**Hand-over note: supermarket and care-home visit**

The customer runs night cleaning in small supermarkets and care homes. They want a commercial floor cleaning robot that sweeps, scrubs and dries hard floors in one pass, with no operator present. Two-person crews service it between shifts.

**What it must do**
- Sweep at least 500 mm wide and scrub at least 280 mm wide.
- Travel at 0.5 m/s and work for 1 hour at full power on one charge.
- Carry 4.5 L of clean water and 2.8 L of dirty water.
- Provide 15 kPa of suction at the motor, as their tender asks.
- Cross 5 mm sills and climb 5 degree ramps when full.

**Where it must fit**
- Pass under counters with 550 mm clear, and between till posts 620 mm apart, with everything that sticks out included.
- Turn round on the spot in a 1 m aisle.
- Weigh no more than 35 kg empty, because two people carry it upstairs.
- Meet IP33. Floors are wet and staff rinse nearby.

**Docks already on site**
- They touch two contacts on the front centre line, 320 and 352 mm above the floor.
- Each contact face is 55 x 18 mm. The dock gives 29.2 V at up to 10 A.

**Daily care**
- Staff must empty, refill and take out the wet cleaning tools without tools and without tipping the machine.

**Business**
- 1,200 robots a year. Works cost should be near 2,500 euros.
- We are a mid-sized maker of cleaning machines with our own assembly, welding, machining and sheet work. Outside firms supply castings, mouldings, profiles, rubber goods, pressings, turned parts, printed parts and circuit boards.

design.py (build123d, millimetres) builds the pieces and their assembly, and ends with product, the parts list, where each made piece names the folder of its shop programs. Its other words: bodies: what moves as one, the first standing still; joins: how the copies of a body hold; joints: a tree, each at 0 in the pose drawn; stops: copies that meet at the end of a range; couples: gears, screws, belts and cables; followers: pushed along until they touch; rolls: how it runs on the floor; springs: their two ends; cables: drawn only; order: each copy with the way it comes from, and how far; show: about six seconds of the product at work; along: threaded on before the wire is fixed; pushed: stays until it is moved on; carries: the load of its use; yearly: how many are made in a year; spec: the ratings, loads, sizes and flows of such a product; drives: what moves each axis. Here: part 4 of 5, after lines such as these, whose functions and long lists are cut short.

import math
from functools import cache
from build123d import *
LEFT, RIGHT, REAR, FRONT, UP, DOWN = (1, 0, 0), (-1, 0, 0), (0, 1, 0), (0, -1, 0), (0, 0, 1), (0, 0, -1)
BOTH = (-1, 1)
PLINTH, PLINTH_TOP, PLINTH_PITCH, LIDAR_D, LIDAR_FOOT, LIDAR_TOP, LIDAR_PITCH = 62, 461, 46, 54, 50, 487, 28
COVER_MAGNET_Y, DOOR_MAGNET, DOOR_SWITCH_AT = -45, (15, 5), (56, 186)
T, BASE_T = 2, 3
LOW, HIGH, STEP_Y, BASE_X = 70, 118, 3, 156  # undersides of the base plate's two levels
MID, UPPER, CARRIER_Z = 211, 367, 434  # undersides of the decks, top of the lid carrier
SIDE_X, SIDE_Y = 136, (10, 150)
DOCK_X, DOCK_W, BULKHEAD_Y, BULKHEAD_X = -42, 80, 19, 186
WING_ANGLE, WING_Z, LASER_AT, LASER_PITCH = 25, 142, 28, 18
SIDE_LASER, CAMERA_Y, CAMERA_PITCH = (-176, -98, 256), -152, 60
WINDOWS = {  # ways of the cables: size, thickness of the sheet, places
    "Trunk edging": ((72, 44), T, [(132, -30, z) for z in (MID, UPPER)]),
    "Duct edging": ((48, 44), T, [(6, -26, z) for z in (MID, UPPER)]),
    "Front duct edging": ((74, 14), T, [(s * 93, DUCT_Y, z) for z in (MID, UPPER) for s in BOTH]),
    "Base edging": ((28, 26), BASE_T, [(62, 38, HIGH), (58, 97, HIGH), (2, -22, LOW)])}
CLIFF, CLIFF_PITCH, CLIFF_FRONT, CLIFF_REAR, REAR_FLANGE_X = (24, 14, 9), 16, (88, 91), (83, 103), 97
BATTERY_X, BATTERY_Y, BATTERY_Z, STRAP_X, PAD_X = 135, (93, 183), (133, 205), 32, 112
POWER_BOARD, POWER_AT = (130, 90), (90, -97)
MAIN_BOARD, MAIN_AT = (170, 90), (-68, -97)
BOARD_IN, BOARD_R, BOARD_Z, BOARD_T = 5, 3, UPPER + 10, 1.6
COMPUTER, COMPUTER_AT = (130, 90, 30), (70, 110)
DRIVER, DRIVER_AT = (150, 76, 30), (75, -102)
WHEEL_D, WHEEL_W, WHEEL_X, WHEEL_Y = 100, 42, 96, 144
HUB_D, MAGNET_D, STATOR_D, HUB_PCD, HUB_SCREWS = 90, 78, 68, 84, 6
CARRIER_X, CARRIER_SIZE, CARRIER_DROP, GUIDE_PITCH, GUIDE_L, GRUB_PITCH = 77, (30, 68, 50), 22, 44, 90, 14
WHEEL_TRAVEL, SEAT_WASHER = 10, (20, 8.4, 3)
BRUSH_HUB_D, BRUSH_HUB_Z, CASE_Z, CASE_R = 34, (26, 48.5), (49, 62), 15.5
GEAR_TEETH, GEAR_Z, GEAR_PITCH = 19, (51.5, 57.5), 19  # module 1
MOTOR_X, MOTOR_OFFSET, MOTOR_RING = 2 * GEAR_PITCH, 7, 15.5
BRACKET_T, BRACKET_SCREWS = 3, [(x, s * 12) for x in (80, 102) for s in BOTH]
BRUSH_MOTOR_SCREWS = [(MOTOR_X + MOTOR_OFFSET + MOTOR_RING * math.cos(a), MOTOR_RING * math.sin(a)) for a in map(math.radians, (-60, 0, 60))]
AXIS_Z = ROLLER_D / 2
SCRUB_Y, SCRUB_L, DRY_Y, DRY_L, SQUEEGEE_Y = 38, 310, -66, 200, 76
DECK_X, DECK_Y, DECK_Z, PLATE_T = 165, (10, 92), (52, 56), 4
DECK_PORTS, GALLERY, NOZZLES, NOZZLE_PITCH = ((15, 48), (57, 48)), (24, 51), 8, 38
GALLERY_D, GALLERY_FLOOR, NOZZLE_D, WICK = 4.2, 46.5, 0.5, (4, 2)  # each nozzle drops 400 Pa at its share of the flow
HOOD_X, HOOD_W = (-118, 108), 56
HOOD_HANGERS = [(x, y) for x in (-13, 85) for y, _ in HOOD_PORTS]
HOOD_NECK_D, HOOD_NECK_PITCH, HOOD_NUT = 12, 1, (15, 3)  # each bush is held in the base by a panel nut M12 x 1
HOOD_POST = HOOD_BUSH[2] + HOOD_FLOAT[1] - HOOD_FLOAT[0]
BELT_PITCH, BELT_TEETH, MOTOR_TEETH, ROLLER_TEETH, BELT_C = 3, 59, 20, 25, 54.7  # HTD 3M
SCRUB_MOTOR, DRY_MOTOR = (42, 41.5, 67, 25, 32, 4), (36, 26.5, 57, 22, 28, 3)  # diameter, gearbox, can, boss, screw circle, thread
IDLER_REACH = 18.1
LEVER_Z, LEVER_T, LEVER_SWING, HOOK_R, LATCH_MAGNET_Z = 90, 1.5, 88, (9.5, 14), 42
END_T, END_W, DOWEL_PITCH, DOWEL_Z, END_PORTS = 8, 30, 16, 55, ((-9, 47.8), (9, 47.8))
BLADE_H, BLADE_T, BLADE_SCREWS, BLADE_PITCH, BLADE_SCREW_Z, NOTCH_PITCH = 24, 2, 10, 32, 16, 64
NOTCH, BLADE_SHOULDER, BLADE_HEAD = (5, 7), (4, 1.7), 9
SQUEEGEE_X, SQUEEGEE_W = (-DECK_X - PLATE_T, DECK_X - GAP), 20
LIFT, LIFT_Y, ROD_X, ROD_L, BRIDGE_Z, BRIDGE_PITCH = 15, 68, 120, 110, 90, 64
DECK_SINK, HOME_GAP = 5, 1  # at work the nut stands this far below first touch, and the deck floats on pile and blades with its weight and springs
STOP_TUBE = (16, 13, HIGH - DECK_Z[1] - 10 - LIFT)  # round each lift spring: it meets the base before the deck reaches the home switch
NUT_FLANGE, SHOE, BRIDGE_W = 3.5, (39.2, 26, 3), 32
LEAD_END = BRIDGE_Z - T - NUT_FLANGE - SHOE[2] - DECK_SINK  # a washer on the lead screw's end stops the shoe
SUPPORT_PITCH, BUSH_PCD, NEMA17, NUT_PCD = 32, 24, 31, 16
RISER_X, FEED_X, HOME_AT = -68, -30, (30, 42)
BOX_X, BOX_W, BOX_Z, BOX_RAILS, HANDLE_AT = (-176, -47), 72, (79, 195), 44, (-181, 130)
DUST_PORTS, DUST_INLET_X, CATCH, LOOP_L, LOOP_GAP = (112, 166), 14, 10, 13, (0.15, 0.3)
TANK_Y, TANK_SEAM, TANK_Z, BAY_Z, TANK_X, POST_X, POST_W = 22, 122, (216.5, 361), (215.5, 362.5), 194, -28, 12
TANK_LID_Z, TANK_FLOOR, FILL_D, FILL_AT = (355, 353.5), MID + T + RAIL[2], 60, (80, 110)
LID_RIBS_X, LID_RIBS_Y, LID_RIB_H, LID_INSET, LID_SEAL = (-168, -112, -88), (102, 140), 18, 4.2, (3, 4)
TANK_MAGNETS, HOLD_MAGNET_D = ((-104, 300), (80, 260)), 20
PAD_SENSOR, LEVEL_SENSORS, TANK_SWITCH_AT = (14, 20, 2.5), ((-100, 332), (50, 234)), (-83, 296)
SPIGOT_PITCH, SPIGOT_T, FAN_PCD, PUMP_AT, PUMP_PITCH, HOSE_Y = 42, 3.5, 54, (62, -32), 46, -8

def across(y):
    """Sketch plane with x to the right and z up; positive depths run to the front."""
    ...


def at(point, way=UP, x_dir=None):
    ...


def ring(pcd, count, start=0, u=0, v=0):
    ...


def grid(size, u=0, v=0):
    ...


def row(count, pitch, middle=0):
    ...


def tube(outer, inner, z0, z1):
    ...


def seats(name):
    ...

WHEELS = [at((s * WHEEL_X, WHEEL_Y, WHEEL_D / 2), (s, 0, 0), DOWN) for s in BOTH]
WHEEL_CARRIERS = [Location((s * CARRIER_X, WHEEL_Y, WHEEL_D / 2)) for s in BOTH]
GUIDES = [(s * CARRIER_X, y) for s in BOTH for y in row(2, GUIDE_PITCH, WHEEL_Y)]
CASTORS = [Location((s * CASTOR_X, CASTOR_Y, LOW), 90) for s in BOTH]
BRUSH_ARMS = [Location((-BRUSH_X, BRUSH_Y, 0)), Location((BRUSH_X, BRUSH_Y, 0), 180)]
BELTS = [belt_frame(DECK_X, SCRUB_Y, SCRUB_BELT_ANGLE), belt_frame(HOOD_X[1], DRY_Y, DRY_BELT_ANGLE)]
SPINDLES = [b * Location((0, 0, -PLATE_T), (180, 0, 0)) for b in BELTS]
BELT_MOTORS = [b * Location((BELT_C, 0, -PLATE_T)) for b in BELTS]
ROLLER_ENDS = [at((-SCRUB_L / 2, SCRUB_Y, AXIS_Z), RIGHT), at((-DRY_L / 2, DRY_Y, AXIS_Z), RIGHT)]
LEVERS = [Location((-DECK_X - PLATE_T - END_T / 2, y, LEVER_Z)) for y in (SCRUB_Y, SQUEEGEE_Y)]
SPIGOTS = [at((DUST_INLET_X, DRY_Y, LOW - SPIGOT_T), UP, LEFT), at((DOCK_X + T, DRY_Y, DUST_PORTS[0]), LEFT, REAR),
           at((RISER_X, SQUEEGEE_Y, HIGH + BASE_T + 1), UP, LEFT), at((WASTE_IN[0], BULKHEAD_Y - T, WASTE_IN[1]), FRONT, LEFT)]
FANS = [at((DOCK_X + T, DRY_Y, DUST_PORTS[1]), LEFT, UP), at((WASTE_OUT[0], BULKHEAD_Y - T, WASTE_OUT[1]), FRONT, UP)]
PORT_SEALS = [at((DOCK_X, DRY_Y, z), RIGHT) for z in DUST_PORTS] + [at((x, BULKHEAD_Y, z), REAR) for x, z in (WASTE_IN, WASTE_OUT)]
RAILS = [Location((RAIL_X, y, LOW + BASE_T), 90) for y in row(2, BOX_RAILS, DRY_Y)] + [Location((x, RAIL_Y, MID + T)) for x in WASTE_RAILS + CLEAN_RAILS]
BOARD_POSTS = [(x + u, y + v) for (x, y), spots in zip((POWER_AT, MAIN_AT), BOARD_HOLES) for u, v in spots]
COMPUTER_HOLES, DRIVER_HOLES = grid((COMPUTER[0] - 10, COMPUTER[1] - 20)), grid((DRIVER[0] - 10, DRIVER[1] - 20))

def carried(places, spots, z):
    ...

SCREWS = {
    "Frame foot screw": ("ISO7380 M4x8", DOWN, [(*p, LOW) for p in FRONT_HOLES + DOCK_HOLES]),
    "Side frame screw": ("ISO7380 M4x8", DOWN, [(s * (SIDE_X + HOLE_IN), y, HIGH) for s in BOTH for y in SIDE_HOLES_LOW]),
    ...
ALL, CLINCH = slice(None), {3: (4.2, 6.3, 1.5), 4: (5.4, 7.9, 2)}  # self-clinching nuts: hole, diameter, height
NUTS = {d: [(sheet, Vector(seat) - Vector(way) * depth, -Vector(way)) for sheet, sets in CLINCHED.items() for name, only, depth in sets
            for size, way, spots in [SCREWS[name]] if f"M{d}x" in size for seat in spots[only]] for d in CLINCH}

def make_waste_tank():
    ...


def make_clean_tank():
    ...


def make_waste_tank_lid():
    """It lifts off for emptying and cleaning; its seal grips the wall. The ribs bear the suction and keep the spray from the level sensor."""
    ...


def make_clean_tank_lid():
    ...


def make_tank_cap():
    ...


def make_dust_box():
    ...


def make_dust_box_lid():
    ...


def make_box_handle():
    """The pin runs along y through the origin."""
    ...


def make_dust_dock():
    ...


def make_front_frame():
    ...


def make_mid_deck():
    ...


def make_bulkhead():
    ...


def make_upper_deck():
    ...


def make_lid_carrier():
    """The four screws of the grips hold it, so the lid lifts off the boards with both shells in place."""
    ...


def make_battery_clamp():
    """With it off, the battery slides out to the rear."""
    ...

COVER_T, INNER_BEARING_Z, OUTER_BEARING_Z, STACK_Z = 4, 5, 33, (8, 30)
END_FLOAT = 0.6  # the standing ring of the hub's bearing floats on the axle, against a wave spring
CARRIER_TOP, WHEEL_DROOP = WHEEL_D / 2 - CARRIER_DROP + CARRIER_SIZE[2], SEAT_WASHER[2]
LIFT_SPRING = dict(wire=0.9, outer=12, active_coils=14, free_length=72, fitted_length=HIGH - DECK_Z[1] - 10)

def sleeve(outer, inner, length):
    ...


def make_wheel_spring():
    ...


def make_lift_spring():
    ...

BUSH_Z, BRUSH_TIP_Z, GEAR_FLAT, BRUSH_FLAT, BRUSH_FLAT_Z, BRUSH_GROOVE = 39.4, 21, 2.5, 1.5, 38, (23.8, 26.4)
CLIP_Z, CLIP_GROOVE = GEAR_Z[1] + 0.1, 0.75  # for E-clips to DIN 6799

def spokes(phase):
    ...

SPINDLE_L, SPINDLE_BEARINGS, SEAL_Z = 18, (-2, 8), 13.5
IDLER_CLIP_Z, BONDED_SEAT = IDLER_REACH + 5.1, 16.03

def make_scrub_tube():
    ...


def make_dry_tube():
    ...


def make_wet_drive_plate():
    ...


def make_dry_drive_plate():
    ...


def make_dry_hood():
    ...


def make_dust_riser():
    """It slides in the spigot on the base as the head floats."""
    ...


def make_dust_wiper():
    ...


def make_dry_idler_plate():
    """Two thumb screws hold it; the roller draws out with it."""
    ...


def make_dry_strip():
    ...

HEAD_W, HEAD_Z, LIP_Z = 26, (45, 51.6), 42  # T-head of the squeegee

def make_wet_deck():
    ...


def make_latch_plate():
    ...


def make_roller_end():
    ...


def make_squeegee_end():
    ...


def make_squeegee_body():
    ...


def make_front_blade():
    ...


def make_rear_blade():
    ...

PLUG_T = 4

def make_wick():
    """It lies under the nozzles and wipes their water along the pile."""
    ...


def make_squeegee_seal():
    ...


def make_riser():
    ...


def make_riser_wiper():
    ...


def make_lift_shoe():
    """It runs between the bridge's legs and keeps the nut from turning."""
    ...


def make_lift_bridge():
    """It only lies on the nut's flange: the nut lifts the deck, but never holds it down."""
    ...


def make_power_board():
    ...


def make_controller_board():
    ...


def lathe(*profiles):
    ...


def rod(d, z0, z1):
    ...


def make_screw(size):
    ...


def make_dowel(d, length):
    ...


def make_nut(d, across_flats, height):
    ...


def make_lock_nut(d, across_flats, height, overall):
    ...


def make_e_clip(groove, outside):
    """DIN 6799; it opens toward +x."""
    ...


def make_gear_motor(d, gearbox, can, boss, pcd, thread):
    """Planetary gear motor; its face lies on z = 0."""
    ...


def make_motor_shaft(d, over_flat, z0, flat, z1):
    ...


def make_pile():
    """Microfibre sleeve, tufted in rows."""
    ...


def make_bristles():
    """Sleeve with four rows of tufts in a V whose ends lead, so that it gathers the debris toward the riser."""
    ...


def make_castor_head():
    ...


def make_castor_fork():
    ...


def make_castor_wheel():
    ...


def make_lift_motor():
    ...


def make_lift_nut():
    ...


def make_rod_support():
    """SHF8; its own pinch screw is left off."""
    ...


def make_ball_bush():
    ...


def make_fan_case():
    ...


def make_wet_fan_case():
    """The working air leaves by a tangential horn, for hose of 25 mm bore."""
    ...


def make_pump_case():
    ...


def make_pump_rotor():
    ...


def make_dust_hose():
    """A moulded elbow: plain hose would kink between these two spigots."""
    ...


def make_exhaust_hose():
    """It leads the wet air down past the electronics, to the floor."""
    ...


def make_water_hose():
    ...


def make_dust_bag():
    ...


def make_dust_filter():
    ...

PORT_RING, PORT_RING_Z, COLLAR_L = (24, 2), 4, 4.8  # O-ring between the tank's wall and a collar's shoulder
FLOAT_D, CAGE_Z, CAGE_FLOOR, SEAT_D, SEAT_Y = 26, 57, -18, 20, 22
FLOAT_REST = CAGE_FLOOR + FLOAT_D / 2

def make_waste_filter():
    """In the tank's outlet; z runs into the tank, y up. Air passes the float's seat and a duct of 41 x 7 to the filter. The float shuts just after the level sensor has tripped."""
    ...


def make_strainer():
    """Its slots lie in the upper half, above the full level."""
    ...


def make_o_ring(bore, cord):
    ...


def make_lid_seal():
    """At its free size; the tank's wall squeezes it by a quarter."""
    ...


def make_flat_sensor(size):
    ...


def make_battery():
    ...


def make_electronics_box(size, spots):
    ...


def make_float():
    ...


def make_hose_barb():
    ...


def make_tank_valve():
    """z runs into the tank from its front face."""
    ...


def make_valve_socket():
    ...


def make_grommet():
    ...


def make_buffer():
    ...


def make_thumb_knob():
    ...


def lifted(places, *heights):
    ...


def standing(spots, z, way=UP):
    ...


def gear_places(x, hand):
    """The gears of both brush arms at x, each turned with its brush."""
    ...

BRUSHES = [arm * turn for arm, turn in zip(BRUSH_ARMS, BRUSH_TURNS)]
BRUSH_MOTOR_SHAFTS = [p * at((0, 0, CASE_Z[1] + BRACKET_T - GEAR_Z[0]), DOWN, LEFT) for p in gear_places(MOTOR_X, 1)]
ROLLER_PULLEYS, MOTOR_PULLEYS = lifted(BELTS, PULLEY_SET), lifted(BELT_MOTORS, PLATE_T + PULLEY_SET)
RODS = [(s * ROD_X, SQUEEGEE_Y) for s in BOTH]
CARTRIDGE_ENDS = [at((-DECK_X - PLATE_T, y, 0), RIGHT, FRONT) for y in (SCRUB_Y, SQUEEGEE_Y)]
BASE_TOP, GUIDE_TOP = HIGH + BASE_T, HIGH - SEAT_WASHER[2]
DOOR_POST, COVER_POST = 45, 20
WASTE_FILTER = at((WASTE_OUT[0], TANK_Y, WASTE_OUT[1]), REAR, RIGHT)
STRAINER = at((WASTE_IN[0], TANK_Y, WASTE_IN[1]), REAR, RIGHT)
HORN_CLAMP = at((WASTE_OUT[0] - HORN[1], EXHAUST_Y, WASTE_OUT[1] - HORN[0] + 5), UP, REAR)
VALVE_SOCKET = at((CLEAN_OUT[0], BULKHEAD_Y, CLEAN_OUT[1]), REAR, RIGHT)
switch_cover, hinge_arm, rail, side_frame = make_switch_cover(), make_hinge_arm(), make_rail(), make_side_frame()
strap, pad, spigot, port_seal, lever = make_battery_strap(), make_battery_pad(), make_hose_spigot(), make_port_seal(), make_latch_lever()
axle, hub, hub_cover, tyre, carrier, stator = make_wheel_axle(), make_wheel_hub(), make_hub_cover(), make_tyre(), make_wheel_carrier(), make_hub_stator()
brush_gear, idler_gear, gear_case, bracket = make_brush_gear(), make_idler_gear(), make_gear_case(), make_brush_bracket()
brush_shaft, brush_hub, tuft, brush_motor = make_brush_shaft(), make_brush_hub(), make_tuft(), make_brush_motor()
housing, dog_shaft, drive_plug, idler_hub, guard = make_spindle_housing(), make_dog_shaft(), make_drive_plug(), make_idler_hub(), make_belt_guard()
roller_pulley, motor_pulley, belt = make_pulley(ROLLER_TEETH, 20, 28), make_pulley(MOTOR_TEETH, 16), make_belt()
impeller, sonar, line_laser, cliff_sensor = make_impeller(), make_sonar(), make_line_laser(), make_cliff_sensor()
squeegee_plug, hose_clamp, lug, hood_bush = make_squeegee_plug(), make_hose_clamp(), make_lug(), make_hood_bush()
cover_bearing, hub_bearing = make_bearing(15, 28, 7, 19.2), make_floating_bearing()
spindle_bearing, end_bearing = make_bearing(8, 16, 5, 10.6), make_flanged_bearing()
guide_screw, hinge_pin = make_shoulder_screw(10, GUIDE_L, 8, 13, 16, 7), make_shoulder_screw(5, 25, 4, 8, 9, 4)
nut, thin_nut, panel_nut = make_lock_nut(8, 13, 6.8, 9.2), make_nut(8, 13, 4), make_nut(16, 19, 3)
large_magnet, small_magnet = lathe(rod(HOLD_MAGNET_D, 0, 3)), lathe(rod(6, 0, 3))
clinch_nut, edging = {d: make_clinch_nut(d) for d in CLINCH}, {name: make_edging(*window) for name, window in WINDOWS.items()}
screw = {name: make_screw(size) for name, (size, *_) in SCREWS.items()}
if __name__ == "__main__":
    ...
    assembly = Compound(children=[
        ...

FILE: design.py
        *[Location((0, sum(SIDE_Y) / 2, 0), turn) * side_frame for turn in (180, 0)],  # Side frame
        Location() * make_dust_dock(),  # Dust dock-1
        Location() * make_front_frame(),  # Front frame-1
        Location() * make_mid_deck(),  # Mid deck-1
        Location() * make_bulkhead(),  # Bulkhead-1
        Location() * make_upper_deck(),  # Upper deck-1
        Location() * make_lid_carrier(),  # Lid carrier-1
        *[at(point, way) * clinch_nut[3] for _, point, way in NUTS[3]],  # Clinch nut M3
        *[at(point, way) * clinch_nut[4] for _, point, way in NUTS[4]],  # Clinch nut M4
        *[Location(p) * edging["Trunk edging"] for p in WINDOWS["Trunk edging"][2]],  # Trunk edging
        *[Location(p) * edging["Duct edging"] for p in WINDOWS["Duct edging"][2]],  # Duct edging
        *[Location(p) * edging["Front duct edging"] for p in WINDOWS["Front duct edging"][2]],  # Front duct edging
        *[Location(p) * edging["Base edging"] for p in WINDOWS["Base edging"][2]],  # Base edging
        *[p * rail for p in RAILS],  # Rail
        Location() * make_battery(),  # Battery-1
        *[Location((s * STRAP_X, 0, 0)) * strap for s in BOTH],  # Battery strap

        Location() * make_battery_clamp(),  # Battery clamp-1
        *[Location((s * PAD_X, sum(BATTERY_Y) / 2, BASE_TOP)) * pad for s in BOTH],  # Battery pad
        Location((*POWER_AT, BOARD_Z)) * make_power_board(),  # Power board-1
        Location((*MAIN_AT, BOARD_Z)) * make_controller_board(),  # Controller board-1
        *[p * sleeve(4.2, 3, BOARD_Z - UPPER) for p in standing(BOARD_POSTS, UPPER)],  # Board standoff
        Location((*COMPUTER_AT, UPPER + T)) * make_electronics_box(COMPUTER, COMPUTER_HOLES),  # Computer-1
        Location((*DRIVER_AT, MID + T)) * make_electronics_box(DRIVER, DRIVER_HOLES),  # Wheel driver-1
        *[p * axle for p in WHEELS],  # Wheel axle
        *[p * stator for p in WHEELS],  # Wheel stator
        *[p * sleeve(MAGNET_D - 0.04, STATOR_D + 1, STACK_Z[1] - STACK_Z[0]) for p in lifted(WHEELS, STACK_Z[0])],  # Wheel rotor
        *[p * sleeve(37, 34.04, 3) for p in lifted(WHEELS, 9)],  # Encoder ring
        *[p * hub for p in WHEELS],  # Wheel hub
        *[p * hub_cover for p in WHEELS],  # Hub cover
        *[p * tyre for p in WHEELS],  # Tyre
        *[p * cover_bearing[0] for p in lifted(WHEELS, INNER_BEARING_Z)],  # Cover bearing inner
        *[p * cover_bearing[1] for p in lifted(WHEELS, INNER_BEARING_Z)],  # Cover bearing outer
        *[p * hub_bearing[0] for p in lifted(WHEELS, OUTER_BEARING_Z)],  # Hub bearing inner
        *[p * hub_bearing[1] for p in lifted(WHEELS, OUTER_BEARING_Z)],  # Hub bearing outer
        *[p * sleeve(24, 15, 4) for p in lifted(WHEELS, 0.5)],  # Wheel seal
        *[p * sleeve(15.4, 12.2, END_FLOAT) for p in lifted(WHEELS, OUTER_BEARING_Z - END_FLOAT)],  # Wave spring
        *[p * carrier for p in WHEEL_CARRIERS],  # Wheel carrier
        *[p * sleeve(14.04, 10, 10) for p in lifted(standing(GUIDES, CARRIER_TOP), -CARRIER_SIZE[2], -10)],  # Guide bush
        *[p * sleeve(*SEAT_WASHER) for p in standing(GUIDES, GUIDE_TOP)],  # Seat washer
        *[p * guide_screw for p in standing(GUIDES, GUIDE_TOP, DOWN)],  # Guide screw
        *[p * make_nut(8, 13, 6.8) for p in standing(GUIDES, BASE_TOP)],  # Guide nut
        *[p * make_wheel_spring() for p in standing(GUIDES, CARRIER_TOP)],  # Wheel spring
        *[Location((s * CARRIER_X, WHEEL_Y, HIGH)) * make_buffer() for s in BOTH],  # Wheel buffer
        *[Location((s * CARRIER_X, WHEEL_Y, BASE_TOP)) * make_lock_nut(6, 10, 5.2, 7) for s in BOTH],  # Buffer nut
        *[p * make_castor_head() for p in CASTORS],  # Castor head
        *[p * make_castor_fork() for p in CASTORS],  # Castor fork
        *[p * make_castor_wheel() for p in CASTORS],  # Castor wheel
        *[p * nut for p in lifted(CASTORS, BASE_T)],  # Castor nut
        *[p * gear_case for p in BRUSH_ARMS],  # Gear case
        *[p * bracket for p in BRUSH_ARMS],  # Brush bracket
        *[Location(p) * sleeve(8, 4.3, LOW - CASE_Z[1] - BRACKET_T) for p in carried(BRUSH_ARMS, BRACKET_SCREWS, CASE_Z[1] + BRACKET_T)],  # Brush spacer
        *[p * brush_motor for p in BRUSH_ARMS],  # Brush motor
        *[p * make_motor_shaft(6, 5.5, -3.9, 6.5, 17) for p in BRUSH_MOTOR_SHAFTS],  # Brush motor shaft
        *[p * brush_gear for p in gear_places(0, 1) + gear_places(MOTOR_X, 1)],  # Brush gear
        *[p * idler_gear for p in gear_places(GEAR_PITCH, -1)],  # Idler gear
        *[p * sleeve(10, 6, 12) for p in lifted(BRUSH_ARMS, BUSH_Z)],  # Brush bush
        *[p * Location((MOTOR_X, 0, CASE_Z[0])) * lathe(tube(10, 6.04, -2, 2), tube(14, 6.04, -2, 0)) for p in BRUSH_ARMS],  # Flanged bush
        *[p * brush_shaft for p in BRUSHES],  # Brush shaft
        *[p * make_e_clip(4, 9) for p in lifted(BRUSH_ARMS, CLIP_Z)],  # Brush clip
        *[p * brush_hub for p in BRUSHES],  # Brush hub
        *[p * spoke * tuft for p in BRUSHES for spoke in spokes(0)],  # Tuft
        Location() * make_wet_deck(),  # Wet deck-1
        Location((0, GALLERY[0], GALLERY_FLOOR - WICK[1])) * make_wick(),  # Wick-1
        Location() * make_wet_drive_plate(),  # Wet drive plate-1
        Location() * make_latch_plate(),  # Latch plate-1
        *[at((-DECK_X, y, DOWEL_Z), RIGHT) * make_dowel(4, 10) for y in row(2, DOWEL_PITCH, SCRUB_Y)],  # Dowel
        *[at((s * DECK_X, *GALLERY), (s, 0, 0)) * make_screw("ISO4026 M5x6") for s in BOTH],  # Gallery plug
        Location((FEED_X, GALLERY[0], DECK_Z[1])) * make_hose_barb(),  # Hose barb-1
        Location((FEED_X, GALLERY[0], HIGH)) * make_grommet(),  # Grommet-1
        Location((RISER_X, SQUEEGEE_Y, 0)) * make_riser(),  # Riser-1
        Location((RISER_X, SQUEEGEE_Y, BASE_TOP)) * make_riser_wiper(),  # Riser wiper-1
        *[p * make_rod_support() for p in standing(RODS, DECK_Z[1])],  # Rod support
        *[p * sleeve(9, 4.3, 0.8) for p in lifted(seats("Rod support screw"), -0.8)],  # Support washer
        *[p * make_dowel(8, ROD_L) for p in standing(RODS, DECK_Z[1])],  # Guide rod
        *[p * make_ball_bush() for p in standing(RODS, BASE_TOP)],  # Ball bush
        *[p * make_lift_spring() for p in standing(RODS, HIGH - LIFT_SPRING["fitted_length"])],  # Lift spring
        *[p * sleeve(*STOP_TUBE) for p in standing(RODS, HIGH - LIFT_SPRING["fitted_length"])],  # Stop tube
        Location((0, LIFT_Y, 0)) * make_lift_bridge(),  # Lift bridge-1
        Location((0, LIFT_Y, BASE_TOP)) * make_lift_motor(),  # Lift motor-1
        Location((0, LIFT_Y, BASE_TOP)) * lathe(rod(8, LEAD_END + 10 - BASE_TOP, 9.9), tube(8, 4, LEAD_END - BASE_TOP, LEAD_END + 10 - BASE_TOP)),  # Lift screw-1
        Location((0, LIFT_Y, LEAD_END - 1)) * sleeve(12, 4.3, 1),  # Lift stop washer-1
        at((0, LIFT_Y, BRIDGE_Z - T), DOWN, LEFT) * make_lift_nut(),  # Lift nut-1
        Location((0, LIFT_Y, BRIDGE_Z - T - NUT_FLANGE - SHOE[2])) * make_lift_shoe(),  # Lift shoe-1
        Location((*HOME_AT, DECK_Z[1] + LIFT + HOME_GAP)) * lathe(rod(8, 0, 60)),  # Home switch-1
        *[p * thin_nut for p in lifted(standing([HOME_AT], HIGH), -4, BASE_T)],  # Home switch nut
        Location() * make_dry_hood(),  # Dry hood-1
        Location() * make_dry_drive_plate(),  # Dry drive plate-1
        Location() * make_dry_idler_plate(),  # Dry idler plate-1
        across(DRY_Y + HOOD_W / 2 + BLADE_T).location * make_dry_strip(),  # Dry strip-1
        *[p * sleeve(8, 4.3, HOOD_POST) for p in standing(HOOD_HANGERS, DECK_Z[1])],  # Hood spacer
        *[p * sleeve(12, 4.3, 1) for p in standing(HOOD_HANGERS, DECK_Z[1] + HOOD_POST)],  # Hood washer
        *[p * hood_bush for p in standing(HOOD_HANGERS, LOW + BASE_T)],  # Hood bush
        *[p * make_nut(HOOD_NECK_D, *HOOD_NUT) for p in standing(HOOD_HANGERS, LOW - HOOD_NUT[1])],  # Hood bush nut
        Location((DUST_INLET_X, DRY_Y, DECK_Z[0])) * make_dust_riser(),  # Dust riser-1
        SPIGOTS[0] * Location((0, 0, -1)) * make_dust_wiper(),  # Dust wiper-1
        BELT_MOTORS[0] * make_gear_motor(*SCRUB_MOTOR),  # Scrub motor-1
        BELT_MOTORS[0] * make_motor_shaft(8, 7, -4.9, 7, 22),  # Scrub motor shaft-1
        BELT_MOTORS[1] * make_gear_motor(*DRY_MOTOR),  # Dry motor-1
        BELT_MOTORS[1] * make_motor_shaft(8, 7, -4.9, 7, 20),  # Dry motor shaft-1
        *[p * motor_pulley for p in MOTOR_PULLEYS],  # Motor pulley
        *[p * roller_pulley for p in ROLLER_PULLEYS],  # Roller pulley
        *[p * at((7, 0, 3.75), LEFT) * make_screw("ISO4026 M4x4") for p in MOTOR_PULLEYS + ROLLER_PULLEYS],  # Pulley screw
        *[p * belt for p in BELTS],  # Belt
        *[p * guard for p in BELTS],  # Belt guard
        *[p * housing for p in SPINDLES],  # Spindle housing
        *[p * spindle_bearing[0] for p in lifted(SPINDLES, *SPINDLE_BEARINGS)],  # Spindle bearing inner
        *[p * spindle_bearing[1] for p in lifted(SPINDLES, *SPINDLE_BEARINGS)],  # Spindle bearing outer
        *[p * sleeve(10, 8.1, 5) for p in lifted(SPINDLES, *(z - 5 for z in SPINDLE_BEARINGS))],  # Spindle spacer
        *[p * sleeve(16, 10, 4) for p in lifted(SPINDLES, SEAL_Z)],  # Spindle seal
        *[p * dog_shaft for p in SPINDLES],  # Dog shaft
        *[p * drive_plug for p in SPINDLES],  # Drive plug
        ROLLER_ENDS[0] * Location((0, 0, -SCRUB_L)) * make_scrub_tube(),  # Scrub tube-1
        ROLLER_ENDS[0] * make_pile(),  # Scrub pile-1
        ROLLER_ENDS[1] * Location((0, 0, -DRY_L)) * make_dry_tube(),  # Dry tube-1
        ROLLER_ENDS[1] * make_bristles(),  # Dry bristles-1
        *[p * idler_hub for p in ROLLER_ENDS],  # Idler hub
        *[p * end_bearing[0] for p in lifted(ROLLER_ENDS, IDLER_REACH)],  # End bearing inner
        *[p * end_bearing[1] for p in lifted(ROLLER_ENDS, IDLER_REACH)],  # End bearing outer
        *[at((-length / 2 - IDLER_CLIP_Z, y, AXIS_Z), RIGHT, UP) * make_e_clip(6, 12) for length, y in ((SCRUB_L, SCRUB_Y), (DRY_L, DRY_Y))],  # End clip
        CARTRIDGE_ENDS[0] * make_roller_end(),  # Roller end-1
        CARTRIDGE_ENDS[1] * make_squeegee_end(),  # Squeegee end-1
        *[p * lever for p in LEVERS],  # Latch lever
        *[p * at((0, -10, 0), REAR) * make_dowel(3, 20) for p in LEVERS],  # Lever pin
        *[p * Location((0, LATCH_MAGNET_Z, END_T - 1.5)) * small_magnet for p in CARTRIDGE_ENDS],  # Latch magnet
        CARTRIDGE_ENDS[1] * Location((0, AXIS_Z, END_T)) * make_thumb_knob(),  # Squeegee knob-1
        Location((0, SQUEEGEE_Y, 0)) * make_squeegee_body(),  # Squeegee body-1
        across(SQUEEGEE_Y - SQUEEGEE_W / 2).location * make_front_blade(),  # Front blade-1
        across(SQUEEGEE_Y + SQUEEGEE_W / 2 + BLADE_T).location * make_rear_blade(),  # Rear blade-1
        Location((RISER_X, SQUEEGEE_Y, HEAD_Z[1] - 1)) * make_squeegee_seal(),  # Squeegee seal-1
        *[at((x, SQUEEGEE_Y, 0), LEFT, REAR) * squeegee_plug for x in (SQUEEGEE_X[0], SQUEEGEE_X[1] - 2 * PLUG_T)],  # Squeegee plug
        *[p * spigot for p in SPIGOTS],  # Hose spigot
        *[p * hose_clamp for p in lifted(SPIGOTS, 8) + [HORN_CLAMP]],  # Hose clamp
        *[p * port_seal for p in PORT_SEALS],  # Port seal
        Location() * make_dust_hose(),  # Dust hose-1
        Location() * make_water_hose(),  # Water hose-1
        Location() * make_exhaust_hose(),  # Exhaust hose-1
        FANS[0] * make_fan_case(),  # Fan case-1
        FANS[1] * make_wet_fan_case(),  # Wet fan case-1
        FANS[0] * impeller,  # Impeller-1
        FANS[1] * impeller,  # Wet impeller-1
        Location((*PUMP_AT, MID + T)) * make_pump_case(),  # Pump case-1
        Location((*PUMP_AT, MID + T)) * make_pump_rotor(),  # Pump rotor-1
        Location() * make_dust_box(),  # Dust box-1
        Location() * make_dust_box_lid(),  # Dust box lid-1
        Location() * make_dust_bag(),  # Dust bag-1
        Location() * make_dust_filter(),  # Dust filter-1
        Location((HANDLE_AT[0], DRY_Y, HANDLE_AT[1])) * make_box_handle(),  # Box handle-1
        at((HANDLE_AT[0], DRY_Y - 6, HANDLE_AT[1]), REAR) * make_dowel(2.5, 12),  # Handle pin-1
        Location() * make_waste_tank(),  # Waste tank-1
        Location() * make_waste_tank_lid(),  # Waste tank lid-1
        Location() * make_clean_tank(),  # Clean tank-1
        Location() * make_clean_tank_lid(),  # Clean tank lid-1
        Location((*FILL_AT, TANK_LID_Z[1] + 2.5)) * make_tank_cap(),  # Tank cap-1
        Location() * make_lid_seal(),  # Lid seal-1
        WASTE_FILTER * make_waste_filter(),  # Waste filter-1
        WASTE_FILTER * Location((0, FLOAT_REST, CAGE_Z)) * make_float(),  # Float-1
        STRAINER * make_strainer(),  # Strainer-1
        *[p * make_o_ring(*PORT_RING) for p in lifted([WASTE_FILTER, STRAINER], PORT_RING_Z)],  # Port ring
        *[at((x, BULKHEAD_Y, z), REAR, LEFT) * make_flat_sensor(PAD_SENSOR) for x, z in LEVEL_SENSORS],  # Level sensor
        at((TANK_SWITCH_AT[0], BULKHEAD_Y, TANK_SWITCH_AT[1]), REAR, LEFT) * make_flat_sensor(PAD_SENSOR),  # Tank switch-1
        VALVE_SOCKET * Location((0, 0, TANK_Y - BULKHEAD_Y)) * make_tank_valve(),  # Tank valve-1
        VALVE_SOCKET * make_valve_socket(),  # Valve socket-1
        VALVE_SOCKET * Location((0, 0, -T - 3)) * make_nut(12, 15, 3),  # Socket nut-1
        *[p * screw["Frame foot screw"] for p in seats("Frame foot screw")],  # Frame foot screw
        *[p * screw["Side frame screw"] for p in seats("Side frame screw")],  # Side frame screw
        *[p * screw["Mid deck screw"] for p in seats("Mid deck screw")],  # Mid deck screw
        *[p * screw["Mid deck front screw"] for p in seats("Mid deck front screw")],  # Mid deck front screw
        *[p * screw["Bulkhead screw"] for p in seats("Bulkhead screw")],  # Bulkhead screw
        *[p * screw["Upper deck screw"] for p in seats("Upper deck screw")],  # Upper deck screw
        *[p * screw["Front shell screw"] for p in seats("Front shell screw")],  # Front shell screw
        *[p * screw["Rear shell screw"] for p in seats("Rear shell screw")],  # Rear shell screw
        *[p * screw["Strap foot screw"] for p in seats("Strap foot screw")],  # Strap foot screw
        *[p * screw["Battery clamp screw"] for p in seats("Battery clamp screw")],  # Battery clamp screw
        *[p * screw["Box rail screw"] for p in seats("Box rail screw")],  # Box rail screw
        *[p * screw["Tank rail screw"] for p in seats("Tank rail screw")],  # Tank rail screw
        *[p * screw["Brush arm screw"] for p in seats("Brush arm screw")],  # Brush arm screw
        *[p * screw["Brush motor screw"] for p in seats("Brush motor screw")],  # Brush motor screw
        *[p * screw["Gear case screw"] for p in seats("Gear case screw")],  # Gear case screw
        *[p * screw["Right hub screw"] for p in seats("Right hub screw")],  # Right hub screw
        *[p * screw["Left hub screw"] for p in seats("Left hub screw")],  # Left hub screw
        *[p * screw["Axle set screw"] for p in seats("Axle set screw")],  # Axle set screw
        *[p * screw["Hood hanger screw"] for p in seats("Hood hanger screw")],  # Hood hanger screw
        *[p * screw["Dry drive plate screw"] for p in seats("Dry drive plate screw")],  # Dry drive plate screw
        *[p * screw["Dry idler plate screw"] for p in seats("Dry idler plate screw")],  # Dry idler plate screw
        *[p * screw["Wet drive plate screw"] for p in seats("Wet drive plate screw")],  # Wet drive plate screw
        *[p * screw["Latch plate screw"] for p in seats("Latch plate screw")],  # Latch plate screw
        *[p * screw["Spindle screw"] for p in seats("Spindle screw")],  # Spindle screw
        *[p * screw["Scrub motor screw"] for p in seats("Scrub motor screw")],  # Scrub motor screw
        *[p * screw["Dry motor screw"] for p in seats("Dry motor screw")],  # Dry motor screw
        *[p * screw["Belt guard screw"] for p in seats("Belt guard screw")],  # Belt guard screw
        *[p * screw["Squeegee end screw"] for p in seats("Squeegee end screw")],  # Squeegee end screw
        *[p * screw["Front blade screw"] for p in seats("Front blade screw")],  # Front blade screw
        *[p * screw["Rear blade screw"] for p in seats("Rear blade screw")],  # Rear blade screw
        *[p * screw["Dry strip screw"] for p in seats("Dry strip screw")],  # Dry strip screw
        *[p * screw["Rod support screw"] for p in seats("Rod support screw")],  # Rod support screw
        *[p * screw["Lift bridge screw"] for p in seats("Lift bridge screw")],  # Lift bridge screw
        *[p * screw["Lift nut screw"] for p in seats("Lift nut screw")],  # Lift nut screw
        *[p * screw["Lift stop screw"] for p in seats("Lift stop screw")],  # Lift stop screw
        *[p * screw["Lift motor screw"] for p in seats("Lift motor screw")],  # Lift motor screw
        *[p * screw["Ball bush screw"] for p in seats("Ball bush screw")],  # Ball bush screw
        *[p * screw["Base spigot screw"] for p in seats("Base spigot screw")],  # Base spigot screw
        *[p * screw["Terminal screw"] for p in seats("Terminal screw")],  # Terminal screw
        *[p * screw["Front cliff screw"] for p in seats("Front cliff screw")],  # Front cliff screw
        *[p * screw["Rear cliff screw"] for p in seats("Rear cliff screw")],  # Rear cliff screw
        *[p * screw["Door bracket screw"] for p in seats("Door bracket screw")],  # Door bracket screw
        *[p * screw["Dock spigot screw"] for p in seats("Dock spigot screw")],  # Dock spigot screw
        *[p * screw["Riser spigot screw"] for p in seats("Riser spigot screw")],  # Riser spigot screw
        *[p * screw["Tank spigot screw"] for p in seats("Tank spigot screw")],  # Tank spigot screw
        *[p * screw["Dry fan screw"] for p in seats("Dry fan screw")],  # Dry fan screw
        *[p * screw["Wet fan screw"] for p in seats("Wet fan screw")],  # Wet fan screw
        *[p * screw["Pump screw"] for p in seats("Pump screw")],  # Pump screw
        *[p * screw["Driver screw"] for p in seats("Driver screw")],  # Driver screw
        *[p * screw["Computer screw"] for p in seats("Computer screw")],  # Computer screw
        *[p * screw["Board screw"] for p in seats("Board screw")],  # Board screw
        *[p * screw["Camera screw"] for p in seats("Camera screw")],  # Camera screw
        *[p * screw["Right laser screw"] for p in seats("Right laser screw")],  # Right laser screw
        *[p * screw["Left laser screw"] for p in seats("Left laser screw")],  # Left laser screw
        *[p * screw["Side laser screw"] for p in seats("Side laser screw")],  # Side laser screw
        *[p * screw["Magnet panel screw"] for p in seats("Magnet panel screw")],  # Magnet panel screw
        *[p * screw["Lid screw"] for p in seats("Lid screw")],  # Lid screw
        *[p * screw["Plinth screw"] for p in seats("Plinth screw")],  # Plinth screw
        *[p * screw["Lidar screw"] for p in seats("Lidar screw")],  # Lidar screw
        *[p * screw["Right grip screw"] for p in seats("Right grip screw")],  # Right grip screw
        *[p * screw["Left grip screw"] for p in seats("Left grip screw")],  # Left grip screw
        *[p * screw["Insulator screw"] for p in seats("Insulator screw")],  # Insulator screw
        *[p * screw["Contact screw"] for p in seats("Contact screw")],  # Contact screw
        *[p * screw["Camera hood screw"] for p in seats("Camera hood screw")],  # Camera hood screw
        *[p * screw["Door arm screw"] for p in seats("Door arm screw")],  # Door arm screw
        *[p * screw["Right cover screw"] for p in seats("Right cover screw")],  # Right cover screw
        *[p * screw["Left cover screw"] for p in seats("Left cover screw")],  # Left cover screw
        *[p * screw["Strike screw"] for p in seats("Strike screw")],  # Strike screw
    ])


# ---------------------------------------------------------------- product
WHITE, BLACK, GREY, POWDER, ZINC = "#ececf0 plastic", "#141416 plastic", "#3a3d42 plastic", "black paint", "zinc steel"
ANODISED = "black anodised"
STEEL, STAINLESS, ALUMINIUM, PLATE, PROFILE, ACETAL = "steel DC01", "stainless steel 303", "aluminium 6061-T6", "aluminium 5052-H32", "aluminium 6063-T6", "acetal (POM)"
PITCH = {3: 0.5, 4: 0.7, 6: 1, 8: 1.25}

MADE = {
    ("PC-ABS", WHITE): ["Front shell", "Rear shell"],
    ("PC-ABS", BLACK): ["Lid", "Lidar plinth", "Fascia"],
    ("ABS", WHITE): ["Service door", "Switch cover", "Hinge arm", "Magnet panel", "Waste tank", "Clean tank", "Waste tank lid", "Clean tank lid"],
    ("ABS", BLACK): ["Camera hood", "Belt guard", "Hose spigot"],
    ("ABS", "#6d778c plastic"): ["Bezel"],
    ("ABS", "#8b8e96 plastic"): ["Grip pocket", "Dust box", "Dust box lid"],
    ("ABS", "#7a4420 plastic"): ["Box handle"],
    ("PC", "#2fe6ea plastic"): ["Light bar"],
    ("PC", "#060608 plastic"): ["Corner pane"],
    ("acrylic", "#060608 plastic"): ["Side pane"],
    ("PA6-GF30", BLACK): ["Gear case"],
    ("PA6-GF30", WHITE): ["Door arm"],
    ("PA6", BLACK): ["Brush hub", "Drive plug"],
    (ACETAL, WHITE): ["Brush gear", "Idler gear", "Rail", "Contact insulator", "Lift shoe"],
    ("TPE", "#1c1d20 rubber"): ["Bumper strip", "Tank cap"],
    ("TPU", "black rubber"): ["Tyre"],
    ("rubber NR", "#2a9d9a rubber"): ["Front blade", "Rear blade"],
    ("rubber NBR", "black rubber"): ["Dry strip", "Riser wiper", "Dust wiper"],
    ("foam", "black rubber"): ["Port seal", "Squeegee seal", "Squeegee plug"],
    ("felt", "white fabric"): ["Wick"],
    ("rubber EPDM", "black rubber"): ["Battery pad"],
    ("brass C260", "gold"): ["Charging contact"],
    (STEEL, POWDER): ["Base plate", "Side frame", "Dust dock", "Front frame", "Mid deck", "Bulkhead", "Upper deck", "Lid carrier", "Battery clamp", "Lift bridge"],
    ("mild steel S235", POWDER): ["Battery strap", "Brush bracket", "Door bracket"],
    (STEEL, ZINC): ["Door strike"],
    (STEEL, "copper"): ["Latch lever"],
    (STAINLESS, "stainless steel"): ["Wheel axle", "Brush shaft", "Dog shaft"],
    ("stainless steel 304", "stainless steel"): ["Lift spring", "Dust riser"],
    ("spring steel", "blackened steel"): ["Wheel spring"],
    (ALUMINIUM, "aluminium"): ["Wheel hub", "Hub cover", "Wheel carrier", "Spindle housing", "Idler hub", "Riser", "Scrub tube", "Dry tube"],
    (PLATE, ANODISED): ["Wet drive plate", "Dry drive plate", "Dry idler plate", "Latch plate", "Roller end", "Squeegee end"],
    (PROFILE, ANODISED): ["Wet deck", "Dry hood", "Squeegee body"],
    ("FR4", "green"): ["Power board", "Controller board"],
    (ACETAL, BLACK): ["Hood bush"],
}


def threads(d, spots, z0, z1, male=False, pitch=None):
    return [{"male": male, "d": d, "pitch": pitch or PITCH[d], "from": [*p, z0], "to": [*p, z1]} for p in spots]


def unit(name, finish, material, grams, thread=(), **more):
    return {"bought": name, "finish": finish, "material": material, "grams": grams, **({"threads": thread} if thread else {}), **more}


A2 = {"material": "stainless steel", "finish": "stainless steel"}
WET_SCREWS = [f"{name} screw" for name in ("Squeegee end", "Latch plate", "Wet drive plate", "Rod support", "Lift bridge", "Scrub motor", "Belt guard", "Spindle")]
AXIS = [(0, 0)]
LIDAR, CASTOR = "2D lidar with spindle motor, 5 V 2 W, 10 Hz", "swivel castor 50 mm, polyurethane, stem M8 x 15"
SPUR_MOTOR = "spur gear motor 37 mm, 24 V 8 W, 100 rpm, 0.35 N m"
SCRUB_GEAR_MOTOR, DRY_GEAR_MOTOR = "planetary gear motor 42 mm, 24 V 55 W, 420 rpm, 0.8 N m", "planetary gear motor 36 mm, 24 V 35 W, 1100 rpm, 0.2 N m"
STEPPER = "stepper motor NEMA 17, 24 V 1 A, with lead screw Tr8 x 2, its end tapped M4, and nut"
FAN, PUMP = "brushless suction motor 70 mm with fan and driver, 24 V 120 W, 50,000 rpm, 15 kPa", "peristaltic pump with gear motor, 24 V 4 W, 40 mL/min"
WET_FAN = "brushless wet-and-dry bypass suction motor 70 mm with tangential outlet and driver, 24 V 120 W, 50,000 rpm, 15 kPa"
WHEEL_MOTOR, WET_FILTER = "frameless outer-rotor motor 78 x 22 with Hall and encoder board, 24 V 60 W, 2.4 N m", "HEPA cartridge with float valve"
BOUGHT = {
    "Lidar foot": unit(LIDAR, BLACK, "ABS", 110, threads(3, grid((LIDAR_PITCH, LIDAR_PITCH)), 0, 6)),
    "Lidar head": unit(LIDAR, "chrome", "PC", 70),
    "Depth camera": unit("structured-light camera, USB, 5 V 2.5 W", "#060608 plastic", "aluminium", 95, threads(3, ring(CAMERA_PITCH, 2), 0, 6)),
    "Line laser": unit("line laser sensor, class 1, 5 V 0.5 W", BLACK, "ABS", 14, threads(3, ring(LASER_PITCH, 2, 90), 0, 6)),
    "Ultrasonic sensor": unit("twin ultrasonic sensor, snap-in, 5 V", WHITE, "ABS", 22),
    "Cliff sensor": unit("infrared drop sensor, 20 to 200 mm, open collector, 5 V 0.1 W", BLACK, "ABS", 5, threads(3, ring(CLIFF_PITCH, 2), 0, 7.5)),
    "Bumper switch": unit("pressure-sensitive ribbon switch, self-adhesive, closes at 5 N", BLACK, "PET", 2),
    "Level sensor": unit("capacitive level sensor, self-adhesive, reads through a plastic wall, NPN, 5 to 30 V", BLACK, "ABS", 2),
    "Tank switch": unit("Hall sensor, self-adhesive, NPN, 5 to 30 V", BLACK, "ABS", 2),
    "Door switch": unit("flat inductive proximity switch, 4 mm, NPN, 10 to 30 V", BLACK, "ABS", 3),
    "Lug": unit("crimp ring terminal M3 for 2.5 mm2, angled", "tin", "copper", 1.5),
    "Terminal washer": {"bought": "DIN137 M3"},
    "LED strip": unit("LED strip 24 V 1.5 W, self-adhesive", "#2fe6ea plastic", "silicone", 3),
    "Antenna": unit("flexible antenna for 4G and Wi-Fi, self-adhesive", BLACK, "FR4", 3),
    "Speaker": unit("speaker 36 mm, 8 ohm 2 W", BLACK, "steel", 12),
    "Stop button": unit("mushroom stop button 16 mm, latching, two normally closed contacts, 30 V 3 A", "#e01010 plastic", "PC", 14, threads(16, AXIS, 0, -12, True, 1)),
    "Soft switch": unit("push button 16 mm, 30 V 2 A", "stainless steel", "stainless steel", 16, threads(16, AXIS, 0, -14, True, 1)),
    "Panel nut": unit("panel nut M16 x 1", "nickel", "brass", 3, threads(16, AXIS, 0, 3, pitch=1)),
    "Main switch": {"bought": "SWITCH rocker"},
    "Battery": unit("lithium iron phosphate pack 25.6 V 15 Ah with protection board, thermistor and charge gauge on CAN", "#23458c plastic", "ABS", 3800),
    "Computer": unit("navigation computer with Wi-Fi and 4G, 12 V 15 W", ANODISED, "aluminium", 420),
    "Wheel driver": unit("twin brushless servo driver, CAN, 24 V 2 x 15 A, shorts the windings when unpowered", ANODISED, "aluminium", 380),
    "Board standoff": {"bought": "STANDOFF M3x10"},
    "Hinge pin": unit("shoulder screw 5 x 25, M4", ZINC, "steel", 6, threads(4, AXIS, 0, -8, True)),
    "Door pin": unit("shoulder screw 5 x 30, M4", ZINC, "steel", 7, threads(4, AXIS, 0, -8, True)),
    "Door post": unit("hexagon standoff M4 x 45, male and female", ZINC, "steel", 14, threads(4, AXIS, 0, -8, True) + threads(4, AXIS, DOOR_POST, DOOR_POST - 10)),
    "Cover post": unit("hexagon standoff M4 x 20, male and female", ZINC, "steel", 6, threads(4, AXIS, 0, -8, True) + threads(4, AXIS, COVER_POST, COVER_POST - 10)),
    "Post nut": {"bought": "ISO10511 M4"},
    **{f"Clinch nut M{d}": {"bought": f"CLINCH M{d}"} for d in CLINCH},
    **{name: unit(f"self-adhesive edge trim for {t} mm sheet, {2 * sum(size) - 10} long", "black rubber", "rubber EPDM", round(sum(size) / 70, 1)) for name, (size, t, _) in WINDOWS.items()},
    "Door magnet": {"bought": "MAGNET {}x{}".format(*DOOR_MAGNET)},  # about 10 N through the panel
    "Magnet": {"bought": f"MAGNET {HOLD_MAGNET_D}x3"},  # about 45 N, against 11 N of the port seals
    "Cover magnet": {"bought": "MAGNET 6x3"},
    "Latch magnet": {"bought": "MAGNET 6x3"},
    "Wheel stator": unit(WHEEL_MOTOR, "copper", "steel", 440),
    "Wheel rotor": unit(WHEEL_MOTOR, "dark grey paint", "steel", 170),
    "Encoder ring": unit("multipole encoder ring 37 x 34 x 3", GREY, "ferrite", 2),
    "Wheel seal": unit("shaft seal 15 x 24 x 4", "black rubber", "rubber NBR", 2),
    "Wave spring": unit("wave spring washer 15.4 x 12.2, 1.5 free, 30 N at 0.6", "blackened steel", "spring steel", 0.4, flexible=True),
    "Spindle seal": unit("shaft seal 10 x 16 x 4", "black rubber", "rubber NBR", 1),
    **{f"{name} bearing {part}": {"bought": f"BEARING {size}"} for name, size in (("Cover", 6902), ("Spindle", 688)) for part in ("inner", "outer")},
    **{f"Hub bearing {part}": unit("sealed ball bearing 6901-2RS, 12 x 24 x 6", "steel", "steel", grams) for part, grams in (("inner", 5), ("outer", 6))},

    "End bearing inner": unit("flanged ball bearing F688-2RS, stainless", "stainless steel", "stainless steel", 1.5),
    "End bearing outer": unit("flanged ball bearing F688-2RS, stainless", "stainless steel", "stainless steel", 3),
    "End clip": {"bought": "DIN6799 6", **A2},
    "Brush clip": {"bought": "DIN6799 4"},
    "Support washer": {"bought": "ISO7089 M4", **A2},
    "Guide bush": unit("sintered bronze bush 10 x 14 x 10", "bronze", "sintered bronze", 5),
    "Brush bush": unit("sintered bronze bush 6 x 10 x 12", "bronze", "sintered bronze", 4),
    "Flanged bush": unit("flanged sintered bronze bush 6 x 10 x 4", "copper", "sintered bronze", 2.5),
    "Guide screw": unit(f"shoulder screw 10 x {GUIDE_L}, M8", ZINC, "steel", 69, threads(8, AXIS, 0, -13, True)),
    "Guide nut": {"bought": "ISO4032 M8"},  # with thread locker
    "Seat washer": unit("hardened washer 20 x 8.4 x 3", "blackened steel", "steel", 6),  # takes the shoulder's pressure and the screw's neck, so that the full shank lies in the base
    "Castor nut": {"bought": "ISO7040 M8"},
    "Wheel buffer": unit("rubber buffer 20 x 30, stud M6", "black rubber", "rubber NR", 17, threads(6, AXIS, 0, 11, True)),
    "Buffer nut": {"bought": "ISO7040 M6"},
    "Castor head": unit(CASTOR, ZINC, "steel", 40, threads(8, AXIS, 0, 15, True)),
    "Castor fork": unit(CASTOR, ZINC, "steel", 65),
    "Castor wheel": unit(CASTOR, "black rubber", "PA6", 35),
    "Brush spacer": unit("spacer 8 x 4.3 x 5", "aluminium", "aluminium", 0.5),
    "Hood spacer": unit(f"spacer 8 x 4.3 x {HOOD_POST}", "stainless steel", "stainless steel", 15),
    **{name: unit("large washer ISO 7093 M4", "stainless steel", "stainless steel", 0.8) for name in ("Hood washer", "Lift stop washer")},
    "Hood bush nut": unit("panel nut M12 x 1", "nickel", "brass", 2, threads(HOOD_NECK_D, AXIS, 0, HOOD_NUT[1], pitch=HOOD_NECK_PITCH)),
    "Spindle spacer": unit("spacer 10 x 8.1 x 5", "stainless steel", "stainless steel", 1),
    "Brush motor": unit(SPUR_MOTOR, BLACK, "steel", 190, threads(3, BRUSH_MOTOR_SCREWS, CASE_Z[1] + BRACKET_T, CASE_Z[1] + BRACKET_T + 4)),
    "Brush motor shaft": unit(SPUR_MOTOR, "steel", "steel", 5),
    "Tuft": unit("bundle of nylon bristles, 55 long", "#1c1d20 plastic", "PA6", 0.5),
    "Scrub motor": unit(SCRUB_GEAR_MOTOR, "steel", "steel", 640, threads(4, ring(SCRUB_MOTOR[4], 4), 0, -8)),
    "Scrub motor shaft": unit(SCRUB_GEAR_MOTOR, "steel", "steel", 10),
    "Dry motor": unit(DRY_GEAR_MOTOR, "steel", "steel", 360, threads(3, ring(DRY_MOTOR[4], 4), 0, -8)),
    "Dry motor shaft": unit(DRY_GEAR_MOTOR, "steel", "steel", 10),
    **{f"{name} pulley": unit(f"timing pulley HTD 3M, {teeth} teeth, bore 8, {rim}", "aluminium", "aluminium", grams, [{"male": False, "d": 4, "pitch": 0.7, "from": [4, 0, 3.75], "to": [hub, 0, 3.75]}])
       for name, teeth, grams, hub, rim in (("Motor", MOTOR_TEETH, 9, 8, "no flanges"), ("Roller", ROLLER_TEETH, 18, 10, "two flanges"))},
    "Pulley screw": {"bought": "ISO4026 M4x4"},
    "Belt": unit(f"timing belt HTD {BELT_PITCH * BELT_TEETH}-3M-9", "black rubber", "rubber CR", 4),
    "Scrub pile": unit("microfibre roller sleeve 48 x 310", "#55585e fabric", "felt", 45),
    "Dry bristles": unit("nylon bristle sleeve 48 x 200", "#1c1d20 plastic", "PA6", 35),
    "Dowel": {"bought": "ISO2338 4x10", **A2},
    "Lever pin": {"bought": "ISO2338 3x20", **A2},
    "Handle pin": {"bought": "ISO2338 2.5x12", **A2},
    "Gallery plug": {"bought": "ISO4026 M5x6", **A2},  # with thread sealant
    "Hose barb": unit("hose barb M4 for tube of 4 mm bore", "nickel", "brass", 2, threads(4, AXIS, 0, -3.5, True)),
    "Grommet": unit("rubber grommet 9 x 14, for 3 mm sheet", "black rubber", "rubber EPDM", 1),
    "Squeegee knob": unit("thumb knob 12 mm, M4", "#d01818 plastic", "PA6", 2, threads(4, AXIS, 0, 1 - END_T, True)),
    "Rod support": unit("flanged shaft clamp SHF8", "aluminium", "aluminium", 12),
    "Guide rod": unit("hardened stainless shaft 8 h6 x 110", "stainless steel", "stainless steel", 43),
    "Stop tube": unit("spacer {} x {} x {}".format(*STOP_TUBE), "aluminium", "aluminium", 7),
    "Ball bush": unit("flanged linear ball bush LMK8LUU, stainless", "stainless steel", "stainless steel", 45),
    "Lift motor": unit(STEPPER, "black paint", "steel", 230, threads(3, grid((NEMA17, NEMA17)), 0, 4.5)),
    "Lift screw": unit(STEPPER, "stainless steel", "stainless steel", 20, threads(4, AXIS, LEAD_END - BASE_TOP, LEAD_END + 10 - BASE_TOP)),
    "Lift nut": unit(STEPPER, "brass", "brass", 12, threads(3, ring(NUT_PCD, 2, 90), 0, NUT_FLANGE)),
    "Home switch": unit("inductive proximity switch M8 x 1, 2 mm on all metals, NPN, 10 to 30 V", "nickel", "brass", 18, threads(8, AXIS, 0, 60, True, 1)),
    "Home switch nut": {"bought": "ISO4035 M8x1"},
    "Fan case": unit(FAN, GREY, "PA6-GF30", 270, threads(4, ring(FAN_PCD, 3), 0, 7)),
    "Impeller": unit(FAN, "aluminium", "aluminium", 25),
    "Wet fan case": unit(WET_FAN, GREY, "PA6-GF30", 290, threads(4, ring(FAN_PCD, 3), 0, 7)),
    "Wet impeller": unit(WET_FAN, "aluminium", "aluminium", 25),
    "Exhaust hose": unit("suction hose 25 mm bore, 210 long", GREY, "TPU", 34, flexible=True),
    "Pump case": unit(PUMP, "#2f5fa8 plastic", "PA6", 105),
    "Pump rotor": unit(PUMP, WHITE, ACETAL, 6),
    "Dust hose": unit("moulded hose elbow 90 degrees, 25 mm bore", GREY, "TPU", 14, flexible=True),
    "Water hose": unit("spiral suction hose 25 mm bore, 315 long", GREY, "TPU", 55, flexible=True),
    "Hose clamp": unit("ear hose clamp 29 mm, stainless", "stainless steel", "stainless steel", 4, flexible=True),
    "Dust bag": unit("nonwoven dust bag 0.7 L", "white fabric", "felt", 12),
    "Dust filter": unit("HEPA filter 60 x 46 x 14", WHITE, "PP", 14),
    "Waste filter": unit(WET_FILTER, GREY, "PP", 34),
    "Float": unit(WET_FILTER, WHITE, "PP", 2),
    "Strainer": unit("strainer basket 28 x 60 with non-return flap", GREY, "PP", 7),
    "Port ring": {"bought": "ORING {}x{}".format(*PORT_RING), "material": "rubber EPDM"},
    "Lid seal": unit("self-adhesive closed-cell sealing strip {} x {}, 630 long".format(*LID_SEAL), "black rubber", "foam", 1.5),
    "Tank valve": unit("self-closing tank valve with filter", GREY, "ABS", 7),
    "Valve socket": unit("panel socket M12 x 1 for the tank valve, with hose barb", GREY, ACETAL, 4, threads(12, AXIS, 0, -14, True, 1)),
    "Socket nut": unit("panel nut M12 x 1", "nickel", "brass", 2, threads(12, AXIS, 0, 3, pitch=1)),
    **{name: {"bought": size, **(A2 if name in WET_SCREWS else {})} for name, (size, *_) in SCREWS.items()},
    **{f"{name} screw": unit(f"shoulder screw M3, shoulder 4 x 1.7, flat head {BLADE_HEAD}, stainless", "blackened steel", "stainless steel", 1, threads(3, AXIS, -BLADE_SHOULDER[1], -6, True))
       for name in ("Front blade", "Rear blade", "Dry strip")},  # the shoulder stops the head at 15% of squeeze
    "Dry idler plate screw": unit("knurled thumb screw DIN 653 M4 x 12, stainless", "stainless steel", "stainless steel", 7, threads(4, AXIS, 0, -12, True)),
}


def copies(names, *numbers):
    """copies("Rail, Tyre", 1, 2): those copies of each piece; the first, if no number is given."""
    return [f"{name}-{n}" for name in names.split(", ") for n in numbers or (1,)]


def share(names, n, each):
    """The copies that belong to the nth unit, where a unit has several."""
    return copies(names, *range((n - 1) * each + 1, n * each + 1))


def screws(*names):
    return [copy for name in names for copy in share(name, 1, len(SCREWS[name][2]))]


def place(location):
    return list(location.position)


def back(way):
    return tuple(-v for v in way)


HANDS = ((1, "right", RIGHT), (2, "left", LEFT))
ROLLERS = ((1, "scrub"), (2, "dry"))
CLINCH_NUTS = [(f"Clinch nut M{d}-{n}", sheet, tuple(way)) for d in NUTS for n, (sheet, _, way) in enumerate(NUTS[d], 1)]
SHEET_LEVELS = {"Base plate-1": (LOW, HIGH), "Mid deck-1": (MID,), "Upper deck-1": (UPPER,)}


def edgings(sheet):
    return [f"{name}-{n}" for name, (*_, spots) in WINDOWS.items() for n, (*_, z) in enumerate(spots, 1) if z in SHEET_LEVELS.get(sheet, ())]


def spindle(n):
    return copies("Dog shaft, Roller pulley", n) + copies("Pulley screw", n + 2) + share("Spindle bearing inner, Spindle spacer", n, 2)


def roller(n):
    return copies("Drive plug, Idler hub, End bearing inner, End clip", n) + copies(("Scrub tube, Scrub pile", "Dry tube, Dry bristles")[n - 1])


BODIES = {
    "frame": ["Base plate-1"],
    "wet deck": copies("Wet deck, Wet drive plate, Latch plate, Hose barb, Riser, Wick, Lift bridge, Scrub motor, Belt, Belt guard, Spindle housing, Spindle seal")
    + copies("Dowel, Gallery plug, Rod support, Guide rod, Stop tube, Spindle bearing outer, Belt guard screw", 1, 2) + share("Spindle screw", 1, 3) + share("Support washer", 1, 4)
    + screws("Wet drive plate screw", "Latch plate screw", "Scrub motor screw", "Rod support screw", "Lift bridge screw"),
    "lift nut": copies("Lift nut, Lift shoe") + screws("Lift nut screw"),
    "lift screw": copies("Lift screw, Lift stop washer, Lift stop screw"),
    "scrub spindle": spindle(1),
    "roller carrier": copies("Roller end, End bearing outer, Lever pin, Latch magnet"),
    "scrub roller": roller(1),
    "roller lever": copies("Latch lever"),
    "squeegee": copies("Squeegee body, Squeegee end, Squeegee knob, Squeegee seal, Front blade, Rear blade") + copies("Lever pin, Latch magnet", 2) + copies("Squeegee plug", 1, 2)
    + screws("Squeegee end screw", "Front blade screw", "Rear blade screw"),
    "squeegee lever": copies("Latch lever", 2),
    "dry head": copies("Dry hood, Dry drive plate, Dry idler plate, Dry strip, Dust riser, Dry motor") + copies("Belt, Belt guard, Spindle housing, Spindle seal, End bearing outer", 2)
    + share("Spindle bearing outer, Belt guard screw", 2, 2) + share("Spindle screw", 2, 3) + share("Hood spacer, Hood washer", 1, len(HOOD_HANGERS))
    + screws("Hood hanger screw", "Dry drive plate screw", "Dry idler plate screw", "Dry motor screw", "Dry strip screw"),
    "dry roller": spindle(2) + roller(2),
    **{f"{name} motor": [f"{name.title()} motor shaft-1", *copies("Motor pulley, Pulley screw", n)] for n, name in ROLLERS},
    "lidar": copies("Lidar head"),
    "dry fan": copies("Impeller"),
    "wet fan": copies("Wet impeller"),
    "pump": copies("Pump rotor"),
    "door": copies("Service door, Door arm, Door strike") + screws("Door arm screw", "Strike screw"),
    "dust box": copies("Dust box, Dust box lid, Dust bag, Dust filter, Handle pin, Magnet"),
    "box handle": copies("Box handle"),
    "waste tank": copies("Waste tank, Waste tank lid, Lid seal, Waste filter, Strainer") + copies("Port ring", 1, 2) + ["Magnet-2"],
    "float": copies("Float"),
    "clean tank": copies("Clean tank, Clean tank lid, Tank valve, Tank cap") + ["Magnet-3"],
}
